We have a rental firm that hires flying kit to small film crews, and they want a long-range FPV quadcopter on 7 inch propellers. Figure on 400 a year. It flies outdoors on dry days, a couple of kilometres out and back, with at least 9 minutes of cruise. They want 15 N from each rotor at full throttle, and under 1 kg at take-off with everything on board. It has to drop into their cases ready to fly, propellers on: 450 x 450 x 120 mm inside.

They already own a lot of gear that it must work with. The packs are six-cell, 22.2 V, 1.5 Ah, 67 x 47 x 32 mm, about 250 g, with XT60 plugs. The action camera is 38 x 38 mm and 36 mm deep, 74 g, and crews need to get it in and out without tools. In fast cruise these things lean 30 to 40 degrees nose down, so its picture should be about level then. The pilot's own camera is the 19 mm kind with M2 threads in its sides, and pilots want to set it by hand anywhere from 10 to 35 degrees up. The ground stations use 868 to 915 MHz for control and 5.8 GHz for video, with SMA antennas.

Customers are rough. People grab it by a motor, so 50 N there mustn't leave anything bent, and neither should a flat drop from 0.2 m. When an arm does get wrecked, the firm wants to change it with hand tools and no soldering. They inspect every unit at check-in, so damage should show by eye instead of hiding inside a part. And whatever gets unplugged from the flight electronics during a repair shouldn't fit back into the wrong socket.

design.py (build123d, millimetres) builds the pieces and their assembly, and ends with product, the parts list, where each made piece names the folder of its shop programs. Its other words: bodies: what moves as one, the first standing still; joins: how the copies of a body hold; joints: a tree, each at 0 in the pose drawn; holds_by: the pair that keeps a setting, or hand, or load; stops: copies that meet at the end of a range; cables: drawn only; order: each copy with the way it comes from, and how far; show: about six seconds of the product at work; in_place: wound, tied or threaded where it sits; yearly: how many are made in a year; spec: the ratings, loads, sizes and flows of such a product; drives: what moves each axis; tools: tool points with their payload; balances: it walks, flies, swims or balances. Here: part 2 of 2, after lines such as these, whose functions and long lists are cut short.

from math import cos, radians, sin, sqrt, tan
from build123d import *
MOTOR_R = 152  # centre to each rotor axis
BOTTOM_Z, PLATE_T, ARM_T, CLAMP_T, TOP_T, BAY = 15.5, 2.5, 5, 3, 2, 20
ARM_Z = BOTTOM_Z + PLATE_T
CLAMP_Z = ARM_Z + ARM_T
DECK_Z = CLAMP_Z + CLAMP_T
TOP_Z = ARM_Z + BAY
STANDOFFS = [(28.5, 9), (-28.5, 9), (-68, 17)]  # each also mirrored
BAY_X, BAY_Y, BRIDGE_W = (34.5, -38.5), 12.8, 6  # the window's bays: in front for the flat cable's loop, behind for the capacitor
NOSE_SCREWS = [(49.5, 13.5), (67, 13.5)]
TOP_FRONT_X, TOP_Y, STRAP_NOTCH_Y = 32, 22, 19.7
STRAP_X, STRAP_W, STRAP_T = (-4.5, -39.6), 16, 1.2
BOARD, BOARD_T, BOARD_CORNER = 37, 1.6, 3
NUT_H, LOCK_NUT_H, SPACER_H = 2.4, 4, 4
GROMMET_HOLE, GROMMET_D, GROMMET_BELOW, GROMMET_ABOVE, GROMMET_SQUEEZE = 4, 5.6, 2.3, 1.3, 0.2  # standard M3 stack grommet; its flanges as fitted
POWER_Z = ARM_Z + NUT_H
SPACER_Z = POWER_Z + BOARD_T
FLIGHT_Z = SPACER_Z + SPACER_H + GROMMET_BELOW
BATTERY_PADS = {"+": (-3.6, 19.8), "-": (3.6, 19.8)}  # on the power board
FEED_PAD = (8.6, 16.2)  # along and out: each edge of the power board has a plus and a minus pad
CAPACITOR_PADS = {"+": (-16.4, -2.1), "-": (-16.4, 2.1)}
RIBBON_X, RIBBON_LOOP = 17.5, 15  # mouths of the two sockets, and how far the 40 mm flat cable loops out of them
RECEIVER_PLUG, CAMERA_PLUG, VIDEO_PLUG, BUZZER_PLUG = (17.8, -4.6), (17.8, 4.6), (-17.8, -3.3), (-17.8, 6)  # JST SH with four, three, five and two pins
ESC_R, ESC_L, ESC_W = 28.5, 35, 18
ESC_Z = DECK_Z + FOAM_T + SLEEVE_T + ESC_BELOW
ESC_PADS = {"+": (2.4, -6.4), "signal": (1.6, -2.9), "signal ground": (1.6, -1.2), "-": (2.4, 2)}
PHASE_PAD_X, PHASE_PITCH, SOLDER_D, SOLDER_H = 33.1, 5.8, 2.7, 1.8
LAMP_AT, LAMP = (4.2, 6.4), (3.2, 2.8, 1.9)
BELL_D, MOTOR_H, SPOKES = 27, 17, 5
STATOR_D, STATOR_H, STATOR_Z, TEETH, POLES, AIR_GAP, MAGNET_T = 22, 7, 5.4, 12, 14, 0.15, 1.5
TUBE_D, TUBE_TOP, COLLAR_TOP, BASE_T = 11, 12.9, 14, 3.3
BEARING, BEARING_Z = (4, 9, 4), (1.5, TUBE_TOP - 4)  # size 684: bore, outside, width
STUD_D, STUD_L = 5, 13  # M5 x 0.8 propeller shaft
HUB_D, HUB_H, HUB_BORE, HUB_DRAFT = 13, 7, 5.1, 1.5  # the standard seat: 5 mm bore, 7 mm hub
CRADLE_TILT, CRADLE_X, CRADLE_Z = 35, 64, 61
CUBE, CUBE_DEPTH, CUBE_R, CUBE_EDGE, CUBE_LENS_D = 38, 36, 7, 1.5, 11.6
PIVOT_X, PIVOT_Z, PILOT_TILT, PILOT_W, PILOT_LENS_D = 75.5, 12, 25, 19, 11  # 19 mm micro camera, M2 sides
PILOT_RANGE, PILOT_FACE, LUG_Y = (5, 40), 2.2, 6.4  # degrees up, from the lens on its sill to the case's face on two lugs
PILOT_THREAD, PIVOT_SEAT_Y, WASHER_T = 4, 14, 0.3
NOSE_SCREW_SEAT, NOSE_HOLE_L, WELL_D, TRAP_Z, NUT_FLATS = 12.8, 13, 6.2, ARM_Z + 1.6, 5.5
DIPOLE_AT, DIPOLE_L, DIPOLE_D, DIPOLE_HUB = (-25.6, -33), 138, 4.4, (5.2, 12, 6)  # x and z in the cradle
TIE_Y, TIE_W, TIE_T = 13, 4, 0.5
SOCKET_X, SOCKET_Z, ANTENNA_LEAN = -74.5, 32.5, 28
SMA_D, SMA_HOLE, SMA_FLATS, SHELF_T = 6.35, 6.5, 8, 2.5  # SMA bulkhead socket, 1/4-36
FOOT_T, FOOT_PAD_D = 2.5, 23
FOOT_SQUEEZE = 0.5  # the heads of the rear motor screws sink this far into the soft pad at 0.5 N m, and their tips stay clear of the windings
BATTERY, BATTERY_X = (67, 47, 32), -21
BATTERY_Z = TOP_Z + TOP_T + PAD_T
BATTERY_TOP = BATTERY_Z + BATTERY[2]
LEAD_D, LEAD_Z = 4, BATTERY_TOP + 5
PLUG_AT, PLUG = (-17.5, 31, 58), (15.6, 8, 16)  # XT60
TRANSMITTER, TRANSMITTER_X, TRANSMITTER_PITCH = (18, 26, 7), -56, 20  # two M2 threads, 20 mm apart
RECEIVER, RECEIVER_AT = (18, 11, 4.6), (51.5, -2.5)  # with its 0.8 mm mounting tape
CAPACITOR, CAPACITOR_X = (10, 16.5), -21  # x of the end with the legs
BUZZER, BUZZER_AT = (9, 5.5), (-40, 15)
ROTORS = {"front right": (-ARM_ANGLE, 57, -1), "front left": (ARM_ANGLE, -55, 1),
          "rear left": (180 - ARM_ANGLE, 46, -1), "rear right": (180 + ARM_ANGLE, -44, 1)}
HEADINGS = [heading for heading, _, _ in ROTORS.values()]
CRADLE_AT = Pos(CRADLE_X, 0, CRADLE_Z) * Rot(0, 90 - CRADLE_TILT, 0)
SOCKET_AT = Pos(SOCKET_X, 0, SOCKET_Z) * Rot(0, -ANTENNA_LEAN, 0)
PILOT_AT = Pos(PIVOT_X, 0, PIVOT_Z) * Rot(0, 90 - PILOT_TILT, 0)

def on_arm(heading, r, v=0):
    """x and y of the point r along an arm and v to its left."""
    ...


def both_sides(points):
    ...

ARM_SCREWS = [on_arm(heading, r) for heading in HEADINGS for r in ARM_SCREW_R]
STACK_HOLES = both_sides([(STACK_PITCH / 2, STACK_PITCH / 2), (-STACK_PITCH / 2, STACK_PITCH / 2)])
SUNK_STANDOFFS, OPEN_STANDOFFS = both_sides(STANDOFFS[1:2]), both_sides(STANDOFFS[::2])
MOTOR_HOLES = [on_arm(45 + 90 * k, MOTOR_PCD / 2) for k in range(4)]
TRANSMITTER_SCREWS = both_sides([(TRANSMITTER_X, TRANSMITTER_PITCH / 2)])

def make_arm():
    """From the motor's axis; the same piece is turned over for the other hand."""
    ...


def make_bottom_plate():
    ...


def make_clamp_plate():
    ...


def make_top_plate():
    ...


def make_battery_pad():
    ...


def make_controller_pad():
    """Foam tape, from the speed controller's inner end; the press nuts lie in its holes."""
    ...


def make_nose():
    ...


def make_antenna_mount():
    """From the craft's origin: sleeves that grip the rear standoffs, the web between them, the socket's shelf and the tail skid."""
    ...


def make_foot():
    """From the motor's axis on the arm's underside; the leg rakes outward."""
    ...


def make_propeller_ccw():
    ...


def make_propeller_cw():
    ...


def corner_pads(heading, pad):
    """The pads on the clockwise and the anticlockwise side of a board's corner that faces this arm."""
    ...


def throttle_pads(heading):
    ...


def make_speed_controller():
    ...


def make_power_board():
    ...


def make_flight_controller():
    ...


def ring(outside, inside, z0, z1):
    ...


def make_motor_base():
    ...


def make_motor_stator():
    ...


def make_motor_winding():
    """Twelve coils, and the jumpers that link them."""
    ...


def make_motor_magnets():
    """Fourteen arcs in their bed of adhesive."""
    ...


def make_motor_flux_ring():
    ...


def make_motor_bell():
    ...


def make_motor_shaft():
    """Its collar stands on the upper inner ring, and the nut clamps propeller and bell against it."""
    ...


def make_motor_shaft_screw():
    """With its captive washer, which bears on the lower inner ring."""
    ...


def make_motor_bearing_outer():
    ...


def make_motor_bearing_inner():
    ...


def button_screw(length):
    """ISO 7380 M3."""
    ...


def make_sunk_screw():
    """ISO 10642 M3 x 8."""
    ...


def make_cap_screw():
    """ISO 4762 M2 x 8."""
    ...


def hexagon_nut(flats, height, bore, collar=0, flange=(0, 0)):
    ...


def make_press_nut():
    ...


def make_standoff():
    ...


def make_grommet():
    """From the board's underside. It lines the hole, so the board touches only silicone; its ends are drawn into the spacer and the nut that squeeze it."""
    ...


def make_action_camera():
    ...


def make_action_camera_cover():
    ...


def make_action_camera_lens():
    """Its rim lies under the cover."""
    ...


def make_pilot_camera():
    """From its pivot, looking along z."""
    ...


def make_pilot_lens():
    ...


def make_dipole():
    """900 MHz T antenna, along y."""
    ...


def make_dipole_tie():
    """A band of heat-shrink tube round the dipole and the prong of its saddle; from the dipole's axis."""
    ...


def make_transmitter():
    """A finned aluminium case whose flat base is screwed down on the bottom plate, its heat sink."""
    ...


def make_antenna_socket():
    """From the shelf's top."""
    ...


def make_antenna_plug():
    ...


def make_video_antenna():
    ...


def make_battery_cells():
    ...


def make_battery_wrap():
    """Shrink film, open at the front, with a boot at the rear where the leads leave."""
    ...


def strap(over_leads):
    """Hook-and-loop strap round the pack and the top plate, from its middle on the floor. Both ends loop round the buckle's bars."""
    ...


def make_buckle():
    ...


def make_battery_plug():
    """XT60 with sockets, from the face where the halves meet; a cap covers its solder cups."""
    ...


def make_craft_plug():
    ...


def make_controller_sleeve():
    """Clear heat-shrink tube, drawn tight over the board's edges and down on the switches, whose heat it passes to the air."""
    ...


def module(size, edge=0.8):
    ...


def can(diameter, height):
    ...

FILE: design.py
# ======== Wiring
# Rails
#   Battery: 6 cells, 22.2 V; 6 A at hover, 8 A in cruise, 42 A at the motors' rating, 110 A for some seconds at full throttle.
#   12 AWG leads -> XT60 -> pigtail, soldered through plated holes -> power board (shunt, 5 kW surge diode, polymer capacitor on its own legs).
#   Battery rail -> two 18 AWG feeds to each speed controller -> three phase wires to its motor, 15 A rated and 30 A at peak.
#   Each speed controller's own regulators feed its amber LED. Its 2 milliohm switches lie on top, in the air of flight; the propellers' wash cools the motors.
#   5 V, 1 A and 9 V, 0.6 A: step-down converters on the power board -> flat cable -> flight controller, which makes 3.3 V.
#   5 V feeds receiver, piloting camera and buzzer; 9 V feeds the video transmitter. The action camera has its own cell.
# Signals
#   Flight controller -> one pair of wires to each speed controller. The motors have no encoder and no brake.
#   Dipole -> coaxial lead -> receiver -> flight controller. Piloting camera -> flight controller -> transmitter -> coaxial pigtail -> antenna.
#   Each of the flight controller's four looms has its own pin count, so that no 5 V unit fits the transmitter's 9 V socket.
#   The motion sensor is on the flight controller; battery voltage and current come up the flat cable.
# Stop: the radio disarms the motors, and so does loss of the link; pulling the XT60 cuts all power.
#   As on all such craft there is no fuse: the flight controller watches the pack and warns by the buzzer and in the video.
# The small plugs of the looms and of the pack's balance lead are left out

def cable(d, finish, corners, place=Location(), end_on="frame"):
    """A cable through these corners, each rounded as widely as its two legs allow."""
    spots = [(place * Pos(*corner)).position for corner in corners]
    legs = [b - a for a, b in zip(spots, spots[1:])]
    turns = [0, *(tan(radians(a.get_angle(b) / 2)) for a, b in zip(legs, legs[1:])), 0]
    widest = [leg.length / (before + after + 1e-6) for leg, before, after in zip(legs, turns, turns[1:])]
    through = [(spots[0], legs[0])]
    for k in range(1, len(spots) - 1):
        reach = min(widest[k - 1], widest[k], 8 * d) * turns[k]
        through += [(spots[k] - legs[k - 1].normalized() * reach, legs[k - 1]), (spots[k] + legs[k].normalized() * reach, legs[k])]
    through.append((spots[-1], legs[-1]))
    through = [a for a, b in zip(through, through[1:]) if (b[0] - a[0]).length > 0.3] + through[-1:]
    bodies = ["frame"] * (len(through) - 1) + [end_on]
    return {"d": d, "finish": finish, "through": [[body, [round(v, 2) for v in spot], [round(v, 3) for v in way.normalized()]] for body, (spot, way) in zip(bodies, through)]}


def loom(colours, corners, end_on="frame"):
    """Thin wires that lie side by side across y."""
    return [cable(0.8, f"{colour} plastic", corners, Pos(0, (k - (len(colours) - 1) / 2) * 0.85, 0), end_on) for k, colour in enumerate(colours)]


def wiring():
    red, black, white = "#e8402c plastic", "black rubber", "white plastic"
    power, flight, controller = SPACER_Z, FLIGHT_Z + BOARD_T, ESC_Z + BOARD_T
    cables = []
    for heading in HEADINGS:
        arm, lie = Rot(0, 0, heading), CLAMP_Z + 0.85
        for k in (-1, 0, 1):
            fan, close, pad = k * PHASE_PITCH, k * 1.7, ESC_R + PHASE_PAD_X
            cables.append(cable(1.6, black, [(pad, fan, controller + 0.8), (pad + 5.5, fan * 0.9, controller + 1.3), (pad + 10, close * 1.6, lie), (pad + 22, close, lie),
                                             (MOTOR_R - 11, close, lie), (MOTOR_R - 8.5, close, CLAMP_Z + STATOR_Z - 1.6)], arm))
            cables.append(cable(SOLDER_D, "tin", [(pad, fan, controller), (pad, fan, controller + SOLDER_H)], arm))  # the wire's soldered end
        for pole, finish, (x, y) in zip("+-", (red, black), corner_pads(heading, FEED_PAD)):
            r, v = ESC_PADS[pole]
            bend = Vector(x, y) + Vector(x, y).normalized() * 7.8
            cables.append(cable(2, finish, [(x, y, power + 0.2), (bend.X, bend.Y, controller + 2.3), (*on_arm(heading, ESC_R + r, v), controller + 1)]))
        for pad, finish, (x, y) in zip(("signal", "signal ground"), (white, black), throttle_pads(heading)):
            r, v = ESC_PADS[pad]
            cables.append(cable(0.8, finish, [(x, y, flight), (x * 1.08, y * 1.08, 35.5), (*on_arm(heading, ESC_R + r - 3, v), 35.5), (*on_arm(heading, ESC_R + r, v), controller + 0.4)]))

    plug_x, plug_y, plug_z = PLUG_AT
    boot = BATTERY_X - BATTERY[0] / 2 - 9.5
    for pole, finish, dx, y, under, over in (("+", red, -3.6, -6, LEAD_Z - 0.3, 98), ("-", black, 3.6, -1, LEAD_Z - 2.8, 95)):
        x = plug_x + dx
        cables.append(cable(LEAD_D, finish, [(boot, y, BATTERY_TOP + 2), (boot - 4, y, 90), (-52, y + 1, LEAD_Z - 0.5), (x - 4, y + 1.5, under),
                                             (x, plug_y - 1, over), (x, plug_y, plug_z + PLUG[2])]))
        pad_x, pad_y = BATTERY_PADS[pole]
        cables.append(cable(LEAD_D, finish, [(x, plug_y, plug_z - 12), (x, plug_y, 38), (pad_x - 2, pad_y + 2, 30), (pad_x, pad_y, power)]))
    # The balance lead is tucked under the rear strap
    cables.append(cable(2.6, black, [(boot + 5, -7, BATTERY_TOP + 2), (boot + 9.5, -9, BATTERY_TOP + 6.5), (-47, -10.5, BATTERY_TOP + 1.3), (STRAP_X[1], -10.5, BATTERY_TOP + 1.3)]))

    for x, y in CAPACITOR_PADS.values():
        axis = ARM_Z + CAPACITOR[0] / 2
        cables.append(cable(0.6, "tin", [(CAPACITOR_X, y, axis), (x - 1, y, axis), (x, y, power)]))
    loop = RIBBON_X + RIBBON_LOOP
    cables.append(cable(0.3, white, [(RIBBON_X, 0, power + 0.8), (loop, 0, power + 0.8), (loop, 0, FLIGHT_Z - 0.8), (RIBBON_X, 0, FLIGHT_Z - 0.8)]))

    # The front leads pass between the standoffs, over the clamp plate's bridge and under the action camera
    mouth, bridge, receiver = flight + 1.5, BAY_X[0] + BRIDGE_W - 0.5, (44.5, ARM_Z + RECEIVER[2])
    cables += loom(("red", "black", "white", "yellow"), [(*RECEIVER_PLUG, mouth), (23, -3.8, mouth), (bridge, -3.8, 29.5), (receiver[0], -3.8, receiver[1])])
    rear = (PILOT_AT * Pos(0, 5, -7)).position
    cables += loom(("red", "black", "yellow"), [(*CAMERA_PLUG, mouth), (23, 4.2, mouth), (bridge, 4.2, 29.5), (45.5, 5.5, 20.5), (63.5, 5.5, 20.5), (65, 5, 7.5), tuple(rear)], "camera")
    cables += loom(("white", "yellow", "black", "black", "red"), [(*VIDEO_PLUG, mouth), (-44, VIDEO_PLUG[1], mouth), (TRANSMITTER_X + 7, VIDEO_PLUG[1], ARM_Z + TRANSMITTER[2])])
    for side, finish in ((-1, black), (1, red)):
        (x, y), (pin_x, pin_y) = (BUZZER_PLUG[0], BUZZER_PLUG[1] + side * 0.5), (BUZZER_AT[0] + side * 2, BUZZER_AT[1])
        cables.append(cable(0.8, finish, [(x, y, mouth), (-21, y, mouth), (-25, y - 1.6, mouth + 1), (pin_x, y - 1.6, 35.5), (pin_x, pin_y, 35.5), (pin_x, pin_y, DECK_Z + BUZZER[1])]))
    tail = [tuple((SOCKET_AT * Pos(0, 0, z)).position) for z in (-SHELF_T - 5, -12.5)]
    cables.append(cable(1.2, black, [*tail, (TRANSMITTER_X - TRANSMITTER[0] / 2, 0, tail[1][2])]))
    hub = [tuple((CRADLE_AT * Pos(DIPOLE_AT[0], 0, DIPOLE_AT[1] - back)).position) for back in (10, DIPOLE_HUB[2] / 2)]
    cables.append(cable(1.2, black, [(receiver[0], 0, receiver[1]), (bridge, 0, 29.5), (TOP_FRONT_X - 2, 0, TOP_Z + 1), *hub]))
    return cables


def motor_at(heading, z=0):
    return Rot(0, 0, heading) * Pos(MOTOR_R, 0, CLAMP_Z + z)


def rotor_at(name, z=0):
    heading, blades, _ = ROTORS[name]
    return Pos(*on_arm(heading, MOTOR_R), CLAMP_Z + z) * Rot(0, 0, blades)


def controller_at(heading, z=ESC_Z):
    return Rot(0, 0, heading) * Pos(ESC_R, 0, z)


if __name__ == "__main__":
    UPWARD = Rot(180, 0, 0)  # a screw that is driven from below
    arm, foot, controller_pad = make_arm(), make_foot(), make_controller_pad()
    propeller_cw, propeller_ccw = make_propeller_cw(), make_propeller_ccw()
    controller, sleeve, lamp = make_speed_controller(), make_controller_sleeve(), module(LAMP, 0.3)
    base, stator, winding, magnets = make_motor_base(), make_motor_stator(), make_motor_winding(), make_motor_magnets()
    flux_ring, bell, shaft, shaft_screw = make_motor_flux_ring(), make_motor_bell(), make_motor_shaft(), make_motor_shaft_screw()
    outer_ring, inner_ring = make_motor_bearing_outer(), make_motor_bearing_inner()
    screw_8, screw_10, screw_12, screw_20, cap_screw = *(button_screw(length) for length in (8, 10, 12, 20)), make_cap_screw()
    nut, lock_nut, press_nut = hexagon_nut(5.5, NUT_H, 3), hexagon_nut(5.5, NUT_H, 3, LOCK_NUT_H - NUT_H), make_press_nut()
    propeller_nut = hexagon_nut(8, 3.7, STUD_D, 1.8, (10.5, 1))
    standoff, spacer, grommet = make_standoff(), ring(6, 3.2, 0, SPACER_H), make_grommet()
    sunk_screw, washer = make_sunk_screw(), ring(5, 2.2, 0, WASHER_T)
    tie, buckle = make_dipole_tie(), make_buckle()
    dipole_at = CRADLE_AT * Pos(DIPOLE_AT[0], 0, DIPOLE_AT[1])
    pivot_seats = [PILOT_AT * Rot(side * 90, 0, 0) * Pos(0, 0, PIVOT_SEAT_Y) for side in (1, -1)]

    assembly = Compound(children=[
        Pos(0, 0, BOTTOM_Z) * make_bottom_plate(),  # Bottom plate-1
        Pos(0, 0, CLAMP_Z) * make_clamp_plate(),  # Clamp plate-1
        Pos(0, 0, TOP_Z) * make_top_plate(),  # Top plate-1
        *[(motor_at(h, -ARM_T) if sense < 0 else motor_at(h) * UPWARD) * arm for h, _, sense in ROTORS.values()],  # Arm
        *[Pos(x, y, DECK_Z) * press_nut for x, y in ARM_SCREWS],  # Press nut
        *[Pos(x, y, BOTTOM_Z) * UPWARD * screw_12 for x, y in ARM_SCREWS],  # Arm screw, thread lock
        *[Pos(x, y, ARM_Z) * standoff for x, y in both_sides(STANDOFFS)],  # Standoff
        *[Pos(x, y, BOTTOM_Z) * UPWARD * screw_8 for x, y in both_sides(STANDOFFS)],  # Bottom screw, thread lock
        *[Pos(x, y, TOP_Z + TOP_T) * screw_8 for x, y in OPEN_STANDOFFS],  # Top screw, thread lock
        *[Pos(x, y, TOP_Z + TOP_T) * sunk_screw for x, y in SUNK_STANDOFFS],  # Sunk screw, thread lock
        *[Pos(x, y, BOTTOM_Z) * UPWARD * screw_20 for x, y in STACK_HOLES],  # Stack screw, thread lock
        *[Pos(x, y, ARM_Z) * nut for x, y in STACK_HOLES],  # Stack nut
        Pos(0, 0, POWER_Z) * make_power_board(),  # Power board-1
        *[Pos(x, y, SPACER_Z) * spacer for x, y in STACK_HOLES],  # Stack spacer
        *[Pos(x, y, FLIGHT_Z) * grommet for x, y in STACK_HOLES],  # Damping grommet
        Pos(0, 0, FLIGHT_Z) * make_flight_controller(),  # Flight controller-1
        *[Pos(x, y, FLIGHT_Z + BOARD_T + GROMMET_ABOVE) * lock_nut for x, y in STACK_HOLES],  # Stack lock nut
        *[controller_at(h, DECK_Z) * controller_pad for h in HEADINGS],  # Controller pad
        *[controller_at(h) * controller for h in HEADINGS],  # Speed controller
        *[controller_at(h) * sleeve for h in HEADINGS],  # Controller sleeve
        *[controller_at(h) * Pos(*LAMP_AT, BOARD_T) * lamp for h in HEADINGS],  # Amber LED
        *[motor_at(h) * base for h in HEADINGS],  # Motor base
        *[motor_at(h) * stator for h in HEADINGS],  # Motor stator
        *[motor_at(h) * winding for h in HEADINGS],  # Motor winding
        *[motor_at(h, z) * outer_ring for h in HEADINGS for z in BEARING_Z],  # Motor bearing outer ring
        *[motor_at(h, z) * inner_ring for h in HEADINGS for z in BEARING_Z],  # Motor bearing inner ring
        *[rotor_at(name) * shaft for name in ROTORS],  # Motor shaft
        *[rotor_at(name) * shaft_screw for name in ROTORS],  # Motor shaft screw
        *[rotor_at(name) * Rot(0, 0, 26) * bell for name in ROTORS],  # Motor bell
        *[rotor_at(name) * flux_ring for name in ROTORS],  # Motor flux ring
        *[rotor_at(name) * magnets for name in ROTORS],  # Motor magnets
        *[motor_at(h, -ARM_T) * foot for h in HEADINGS[2:]],  # Foot
        *[motor_at(h, -ARM_T) * Pos(x, y) * UPWARD * screw_8 for h in HEADINGS[:2] for x, y in MOTOR_HOLES],  # Front motor screw, thread lock
        *[motor_at(h, FOOT_SQUEEZE - ARM_T - FOOT_T) * Pos(x, y) * UPWARD * screw_10 for h in HEADINGS[2:] for x, y in MOTOR_HOLES],  # Rear motor screw, thread lock
        *[rotor_at(name, MOTOR_H + HUB_H / 2) * propeller_cw for name in ("front right", "rear left")],  # Propeller CW
        *[rotor_at(name, MOTOR_H + HUB_H / 2) * propeller_ccw for name in ("front left", "rear right")],  # Propeller CCW
        *[rotor_at(name, MOTOR_H + HUB_H) * propeller_nut for name in ROTORS],  # Propeller nut
        CRADLE_AT * make_nose(),  # Nose-1
        *[Pos(x, y, NOSE_SCREW_SEAT) * UPWARD * screw_12 for x, y in both_sides(NOSE_SCREWS)],  # Nose screw
        *[Pos(x, y, TRAP_Z) * Rot(0, 0, 90) * lock_nut for x, y in both_sides(NOSE_SCREWS)],  # Nose nut
        CRADLE_AT * make_action_camera(),  # Action camera-1
        CRADLE_AT * make_action_camera_cover(),  # Action camera cover-1
        CRADLE_AT * make_action_camera_lens(),  # Action camera lens-1
        PILOT_AT * make_pilot_camera(),  # Piloting camera-1
        PILOT_AT * make_pilot_lens(),  # Piloting camera lens-1
        *[seat * washer for seat in pivot_seats],  # Pivot washer
        *[seat * Pos(0, 0, WASHER_T) * cap_screw for seat in pivot_seats],  # Pivot screw
        dipole_at * make_dipole(),  # Dipole antenna-1
        *[dipole_at * Pos(0, y, 0) * tie for y in (-TIE_Y, TIE_Y)],  # Dipole tie
        Pos(*RECEIVER_AT, ARM_Z) * module(RECEIVER),  # Receiver-1
        Pos(TRANSMITTER_X, 0, ARM_Z) * make_transmitter(),  # Video transmitter-1
        *[Pos(x, y, BOTTOM_Z) * UPWARD * cap_screw for x, y in TRANSMITTER_SCREWS],  # Transmitter screw, thread lock
        Pos(CAPACITOR_X, 0, ARM_Z + CAPACITOR[0] / 2) * Rot(0, -90, 0) * can(*CAPACITOR),  # Capacitor-1
        Pos(*BUZZER_AT, DECK_Z) * can(*BUZZER),  # Buzzer-1
        Pos(0, 0, 0) * make_antenna_mount(),  # Antenna mount-1
        SOCKET_AT * make_antenna_socket(),  # Antenna socket-1
        SOCKET_AT * hexagon_nut(8, 2, SMA_D),  # Socket nut-1
        SOCKET_AT * make_antenna_plug(),  # Video antenna plug-1
        SOCKET_AT * make_video_antenna(),  # Video antenna-1
        Pos(0, 0, TOP_Z + TOP_T) * make_battery_pad(),  # Battery pad-1
        Pos(BATTERY_X, 0, BATTERY_Z) * make_battery_cells(),  # Battery cells-1
        Pos(BATTERY_X, 0, BATTERY_Z) * make_battery_wrap(),  # Battery wrap-1
        Pos(STRAP_X[0], 0, 0) * strap(False),  # Front strap-1
        Pos(STRAP_X[1], 0, 0) * strap(True),  # Rear strap-1
        *[Pos(x, 0, 0) * buckle for x in STRAP_X],  # Strap buckle
        Pos(*PLUG_AT) * make_battery_plug(),  # Battery plug-1
        Pos(*PLUG_AT) * make_craft_plug(),  # Craft plug-1
    ])


def copies(name, first, last=None):
    return [f"{name}-{k}" for k in (range(first, last + 1) if last else range(1, first + 1))]


def each(names, way, travel):
    return {"put": names, "from": list(way), "travel": travel}


def thread(male, d, pitch, start, end):
    return {"male": male, "d": d, "pitch": pitch, "from": list(start), "to": list(end)}


def unit(name, finish, material, grams, **more):
    return {"bought": name, "finish": finish, "material": material, "grams": grams, **more}


def made(folder, material, finish):
    return {"folder": folder, "material": material, "finish": finish}


def motor_fixed(k):
    return [f"Motor {part}-{k}" for part in ("base", "stator", "winding")] + copies("Motor bearing outer ring", 2 * k - 1, 2 * k)


def motor_turning(k):
    return [f"Motor {part}-{k}" for part in ("bell", "shaft", "shaft screw", "flux ring", "magnets")] + copies("Motor bearing inner ring", 2 * k - 1, 2 * k)


UP, DOWN, LEFT, RIGHT = (0, 0, 1), (0, 0, -1), (0, 1, 0), (0, -1, 0)
SIGHT = (cos(radians(CRADLE_TILT)), 0, sin(radians(CRADLE_TILT)))
CRADLE_UP = (-SIGHT[2], 0, SIGHT[0])
MAST = (-sin(radians(ANTENNA_LEAN)), 0, cos(radians(ANTENNA_LEAN)))
PROPELLERS = ["Propeller CW-1", "Propeller CCW-1", "Propeller CW-2", "Propeller CCW-2"]
MOTOR = "brushless outrunner motor 2207, 1300 KV, 25.2 V 30 A, shaft 5"
FULL_THRUST = 15  # newtons a rotor
PACK = "lithium polymer battery 6S 22.2 V 1.5 Ah 75C, with balance lead"
ACTION_CAMERA = "action camera, 38 mm cube, with its own cell"
PILOT_CAMERA = "FPV micro camera 19 mm, 5 V 0.5 W"
STRAP = "hook-and-loop battery strap 16 x 250 with buckle"
ANTENNA = "video antenna 5.8 GHz, circular, SMA"
SOCKET = "SMA bulkhead socket with coaxial pigtail"
XT60 = "XT60 connector pair, 60 A"
FRAME, SOFT = ("aluminium 7075-T6", "black anodised"), ("TPU", "#18181a plastic")
ACTION = ["Action camera-1", "Action camera cover-1", "Action camera lens-1"]
PILOT = ["Piloting camera-1", "Piloting camera lens-1"]

product = {
    "name": "Long-range FPV quadcopter, 7 inch",
    "yearly": 400,
    "balances": True,
    "pieces": {
        "Bottom plate": made("bottom_plate", *FRAME),
        "Clamp plate": made("clamp_plate", *FRAME),
        "Top plate": made("top_plate", *FRAME),
        "Arm": made("arm", *FRAME),
        "Nose": made("nose", *SOFT),
        "Antenna mount": made("antenna_mount", *SOFT),
        "Foot": made("foot", *SOFT),
        **{f"Propeller {hand}": unit(f"propeller 7 x 5 inch, two blades, {hand}, bore 5", "#101022 plastic", "PC", 4.5) for hand in ("CW", "CCW")},
        "Battery pad": made("battery_pad", "rubber EPDM", "black rubber"),
        "Controller pad": made("controller_pad", "foam", "black foam"),
        "Speed controller": made("speed_controller", "FR4", "black plastic"),
        "Power board": made("power_board", "FR4", "black plastic"),
        "Flight controller": made("flight_controller", "FR4", "black plastic"),
        **{name: {"bought": f"ISO7380 M3x{length}", "finish": "blackened steel"} for name, length in (
            ("Arm screw, thread lock", 12), ("Bottom screw, thread lock", 8), ("Top screw, thread lock", 8), ("Stack screw, thread lock", 20),
            ("Front motor screw, thread lock", 8), ("Rear motor screw, thread lock", 10), ("Nose screw", 12))},
        "Sunk screw, thread lock": {"bought": "ISO10642 M3x8", "finish": "blackened steel"},
        "Pivot washer": {"bought": "ISO7089 M2", "finish": "blackened steel"},
        **{name: {"bought": "ISO4762 M2x8", "finish": "blackened steel"} for name in ("Pivot screw", "Transmitter screw, thread lock")},
        "Press nut": unit("knurled press nut M3, hardened, hole 4.2, shank 1.5", "zinc steel", "steel", 0.3, threads=[thread(False, 3, 0.5, (0, 0, -1.5), (0, 0, 1.5))]),
        "Stack nut": {"bought": "ISO4032 M3"},
        "Stack lock nut": {"bought": "ISO10511 M3"},
        "Nose nut": {"bought": "ISO10511 M3", "finish": "blackened steel"},
        "Damping grommet": unit("flight controller grommet M3 for a 4 mm hole, silicone, 30 Shore A", "#2848c8 rubber", "silicone", 0.08),
        "Stack spacer": unit("round spacer M3 x 4, bore 3.2, outside 6, nylon", "black plastic", "PA6", 0.1),
        "Standoff": unit("aluminium round spacer M3 x 20, threaded, outside 6", "black anodised", "aluminium", 1.2, threads=[thread(False, 3, 0.5, (0, 0, 0), (0, 0, BAY))]),
        "Propeller nut": unit("flanged nylon-insert lock nut M5, low", "black anodised", "aluminium", 0.7, threads=[thread(False, STUD_D, 0.8, (0, 0, 0), (0, 0, 5.5))]),
        "Motor base": unit(MOTOR, "black anodised", "aluminium 7075", 4.2, threads=[thread(False, 3, 0.5, (x, y, 0), (x, y, BASE_T)) for x, y in MOTOR_HOLES]),
        "Motor stator": unit(MOTOR, "dark grey paint", "silicon steel", 8.2),
        "Motor winding": unit(MOTOR, "copper", "copper", 6.2),
        "Motor bearing outer ring": unit(MOTOR, "steel", "bearing steel", 0.7),
        "Motor bearing inner ring": unit(MOTOR, "steel", "bearing steel", 0.3),
        "Motor shaft": unit(MOTOR, "blackened steel", "steel", 2.6, threads=[thread(True, STUD_D, 0.8, (0, 0, MOTOR_H + 2), (0, 0, MOTOR_H + STUD_L))]),
        "Motor shaft screw": unit(MOTOR, "blackened steel", "steel", 0.3),
        "Motor bell": unit(MOTOR, "black anodised", "aluminium 7075", 1.5),
        "Motor flux ring": unit(MOTOR, "black paint", "steel", 4.9),
        "Motor magnets": unit(MOTOR, "nickel", "neodymium magnet", 5.4),
        "Controller sleeve": unit("heat-shrink tube 16, clear", "clear", "polyolefin", 0.3, flexible=True),
        "Amber LED": unit("amber LED lamp PLCC-2, 2 V 20 mA", "#ffb030 plastic", "epoxy", 0.03),
        "Action camera": unit(ACTION_CAMERA, "#38393c plastic", "PC", 71),
        "Action camera cover": unit(ACTION_CAMERA, "#9a9ca0 paint", "PC", 2.5),
        "Action camera lens": unit(ACTION_CAMERA, "#4a4c48 paint", "glass", 0.5),
        # Its two threads are brass inserts in the case
        "Piloting camera": unit(PILOT_CAMERA, "#c8401c plastic", "PC", 4, threads=[thread(False, 2, 0.4, (0, side * PILOT_W / 2, 0), (0, side * (PILOT_W / 2 - PILOT_THREAD), 0)) for side in (-1, 1)]),
        "Piloting camera lens": unit(PILOT_CAMERA, "black plastic", "PC", 1.5),
        "Dipole antenna": unit("dipole antenna 868 to 915 MHz, with coaxial lead", "black plastic", "PA6", 3.5),
        "Dipole tie": unit("heat-shrink tube 9.5, red, 4 long", "#e0484c plastic", "polyolefin", 0.05, flexible=True),
        "Receiver": unit("radio receiver module 868 to 915 MHz, 5 V 0.4 W, sleeved", "black plastic", "FR4", 1.5),
        "Video transmitter": unit("video transmitter module 5.8 GHz, 9 V 4 W, in a finned aluminium case", "black anodised", "aluminium", 7,
                                  threads=[thread(False, 2, 0.4, (0, y, 0), (0, y, TRANSMITTER[2])) for _, y in TRANSMITTER_SCREWS]),
        "Capacitor": unit("polymer hybrid capacitor 470 uF 35 V, 11 milliohm, 5.8 A ripple, 10 x 16.5", "black plastic", "aluminium", 2),
        "Buzzer": unit("active buzzer 5 V 30 mA, 9 x 5.5", "black plastic", "PBT", 0.8),
        "Antenna socket": unit(SOCKET, "gold", "brass", 3, threads=[thread(True, SMA_D, 0.706, (0, 0, -SHELF_T), (0, 0, 10))]),
        "Socket nut": unit("panel nut 1/4-36, 8 across flats", "gold", "brass", 0.4, threads=[thread(False, SMA_D, 0.706, (0, 0, 0), (0, 0, 2))]),
        "Video antenna plug": unit(ANTENNA, "gold", "brass", 3, threads=[thread(False, SMA_D, 0.706, (0, 0, 5.5), (0, 0, 10))]),
        "Video antenna": unit(ANTENNA, "black plastic", "PC", 7),
        "Battery cells": unit(PACK, "#d8281c plastic", "lithium polymer cells", 232),
        "Battery wrap": unit(PACK, "#2c2c30 plastic", "PVC", 14),
        "Front strap": unit(STRAP, "black fabric", "fabric", 4),
        "Rear strap": unit(STRAP, "black fabric", "fabric", 4),
        "Strap buckle": unit(STRAP, "black plastic", "acetal", 0.7),
        "Battery plug": unit(XT60, "black plastic", "PA6", 4.5),
        "Craft plug": unit(XT60, "black plastic", "PA6", 3.5),
    },
    "bodies": {
        "frame": ["Bottom plate-1"],
        **{f"{name} rotor": motor_turning(k) + [PROPELLERS[k - 1], f"Propeller nut-{k}"] for k, name in enumerate(ROTORS, 1)},
        "camera": PILOT + [f"Pivot {name}-{k}" for name in ("washer", "screw") for k in (1, 2)],
    },
    "joins": [
        *[[nut, "Clamp plate-1", "press"] for nut in copies("Press nut", 8)],
        # The pads stick by their own adhesive, and the sleeves and the dipole's ties are shrunk on with heat
        *[join for k in (1, 2, 3, 4) for join in (
            [f"Controller pad-{k}", "Clamp plate-1", "glue"], [f"Controller sleeve-{k}", f"Controller pad-{k}", "glue"],
            [f"Controller sleeve-{k}", f"Speed controller-{k}", "crimp"], [f"Amber LED-{k}", f"Speed controller-{k}", "solder"])],
        # Double-sided tape holds the receiver, and silicone the two cans
        *[[f"{name}-1", "Bottom plate-1", "glue"] for name in ("Receiver", "Capacitor")],
        ["Buzzer-1", "Clamp plate-1", "glue"],
        ["Battery pad-1", "Top plate-1", "glue"],
        ["Action camera-1", "Nose-1", "snap"],
        *[[tie, held, "tie"] for tie in copies("Dipole tie", 2) for held in ("Dipole antenna-1", "Nose-1")],
        # Each strap is drawn tight through its buckle and closed by hook and loop
        *[[band, held, "tie"] for band in ("Front strap-1", "Rear strap-1") for held in ("Battery wrap-1", "Top plate-1")],
    ],
    "joints": [
        *[{"name": f"{name} rotor", "type": "hinge", "on": "frame", "moves": f"{name} rotor", "at": [*on_arm(heading, MOTOR_R), CLAMP_Z + STATOR_Z], "axis": [0, 0, sense]}
          for name, (heading, _, sense) in ROTORS.items()],
        # The soft cheeks, squeezed between the washers and the case, are the springs of this friction joint
        {"name": "camera tilt", "type": "hinge", "on": "frame", "moves": "camera", "at": [PIVOT_X, 0, PIVOT_Z], "axis": list(RIGHT),
         "range": [end - PILOT_TILT for end in PILOT_RANGE], "holds_by": ["Piloting camera-1", "Nose-1"]},
    ],
    "stops": [{"joint": "camera tilt", "at": end - PILOT_TILT, "between": [name, "Nose-1"]} for end, name in zip(PILOT_RANGE, reversed(PILOT))],
    # 1300 KV gives 7.35 mN m an ampere
    "drives": [{"joint": f"{name} rotor", "by": [f"Motor stator-{k}", f"Motor magnets-{k}"], "rated": 0.11, "peak": 0.21, "speed": 120000, "brake": False}
               for k, name in enumerate(ROTORS, 1)],
    "tools": [{"on": "Nose-1", "at": list((CRADLE_AT * Pos(0, 0, -CUBE_DEPTH / 2)).position), "payload_kg": 0.074}],
    "cables": wiring(),
    "order": [
        {"put": ["Bottom plate-1"]},
        each(copies("Stack screw, thread lock", 4), DOWN, 25),
        each(copies("Stack nut", 4), UP, 22),
        each(copies("Arm", 4), UP, 25),
        {"group": "clamp", "steps": [{"put": ["Clamp plate-1"]}, each(copies("Press nut", 8), UP, 5)]},
        each(["@clamp"], UP, 20),
        each(copies("Arm screw, thread lock", 8), DOWN, 15),
        each(["Power board-1"], UP, 22),
        each(["Capacitor-1"], UP, 15),
        each(copies("Controller pad", 4), UP, 15),
        # The feeds are soldered while the power board lies open
        *[step for k, heading in enumerate(HEADINGS, 1) for step in (
            {"group": f"controller {k}", "steps": [{"put": [f"Speed controller-{k}"]}, each([f"Amber LED-{k}"], UP, 5),
                                                   each([f"Controller sleeve-{k}"], (*on_arm(heading, 1), 0), 30)]},
            each([f"@controller {k}"], UP, 15),
            each(motor_fixed(k) + motor_turning(k), UP, 20))],
        each(copies("Foot", 2), DOWN, 10),
        each(copies("Front motor screw, thread lock", 8) + copies("Rear motor screw, thread lock", 8), DOWN, 28),
        each(copies("Stack spacer", 4), UP, 18),
        # Both ends of the flat cable are latched while the flight controller lies upside down in front of the stack; then it is turned over onto the screws
        {"group": "flight", "steps": [{"put": ["Flight controller-1"]}, each(copies("Damping grommet", 4), DOWN, 6)]},
        each(["@flight"], UP, 14),
        each(copies("Stack lock nut", 4), UP, 10),
        each(copies("Standoff", 6), UP, 22),
        each(copies("Bottom screw, thread lock", 6), DOWN, 10),
        each(["Buzzer-1", "Video transmitter-1", "Receiver-1"], UP, 25),
        each(copies("Transmitter screw, thread lock", 2), DOWN, 10),
        {"group": "tail", "steps": [{"put": ["Antenna mount-1"]}, each(["Antenna socket-1"], [-v for v in MAST], 30), each(["Socket nut-1"], MAST, 14)]},
        each(["@tail"], UP, 25),
        # The nose goes on, and its leads are plugged in, before the top plate closes the bay
        {"group": "nose", "steps": [
            {"put": ["Nose-1"]},
            each(["Nose nut-1", "Nose nut-3"], RIGHT, 12),
            each(["Nose nut-2", "Nose nut-4"], LEFT, 12),
            {"put": PILOT, "path": [[-6, 0, 0], [0, 0, -30]]},
            *[each([f"Pivot {name}-{k}"], way, 14) for k, way in ((1, RIGHT), (2, LEFT)) for name in ("washer", "screw")]]},
        each(["@nose"], (1, 0, 0), 45),
        each(copies("Nose screw", 4), DOWN, 25),
        {"put": ["Top plate-1"], "path": [[8 * v for v in CRADLE_UP], [-16, 0, 0], [0, 0, 30]]},
        each(copies("Top screw, thread lock", 4) + copies("Sunk screw, thread lock", 2), UP, 10),
        each(["Battery pad-1"], UP, 10),
        each(ACTION, CRADLE_UP, 45),
        each(["Dipole antenna-1"], CRADLE_UP, 12),
        each(["Dipole tie-1"], RIGHT, 60),
        each(["Dipole tie-2"], LEFT, 60),
        each(["Video antenna plug-1", "Video antenna-1"], MAST, 12),
        each(PROPELLERS, UP, 15),
        each(copies("Propeller nut", 4), UP, 10),
        each(["Battery cells-1", "Battery wrap-1"], UP, 40),
        each(copies("Strap buckle", 2), RIGHT, 10),
        {"put": ["Front strap-1", "Rear strap-1"], "in_place": "wound"},
        # Each half is already soldered to its leads; they are pushed together last
        each(["Craft plug-1", "Battery plug-1"], LEFT, 15),
    ],
    "show": [
        {"light": True, "seconds": 0.6},
        {"move": {"camera tilt": 12}, "seconds": 0.8},
        {"move": {f"{name} rotor": 720 for name in ROTORS}, "seconds": 1.6},
        {"move": {f"{name} rotor": 3600 for name in ROTORS}, "seconds": 3, "steady": True},
    ],
    "spec": {"grams": 800, "volts": 22.2, "watts": 170, "run_hours": 0.15, "use": "aircraft, outdoor", "rpm": 20000,
             "loads": [{"on": f"Arm-{k}", "newtons": FULL_THRUST, "way": list(UP), "at": [*on_arm(heading, MOTOR_R), CLAMP_Z]} for k, heading in enumerate(HEADINGS, 1)]},
}
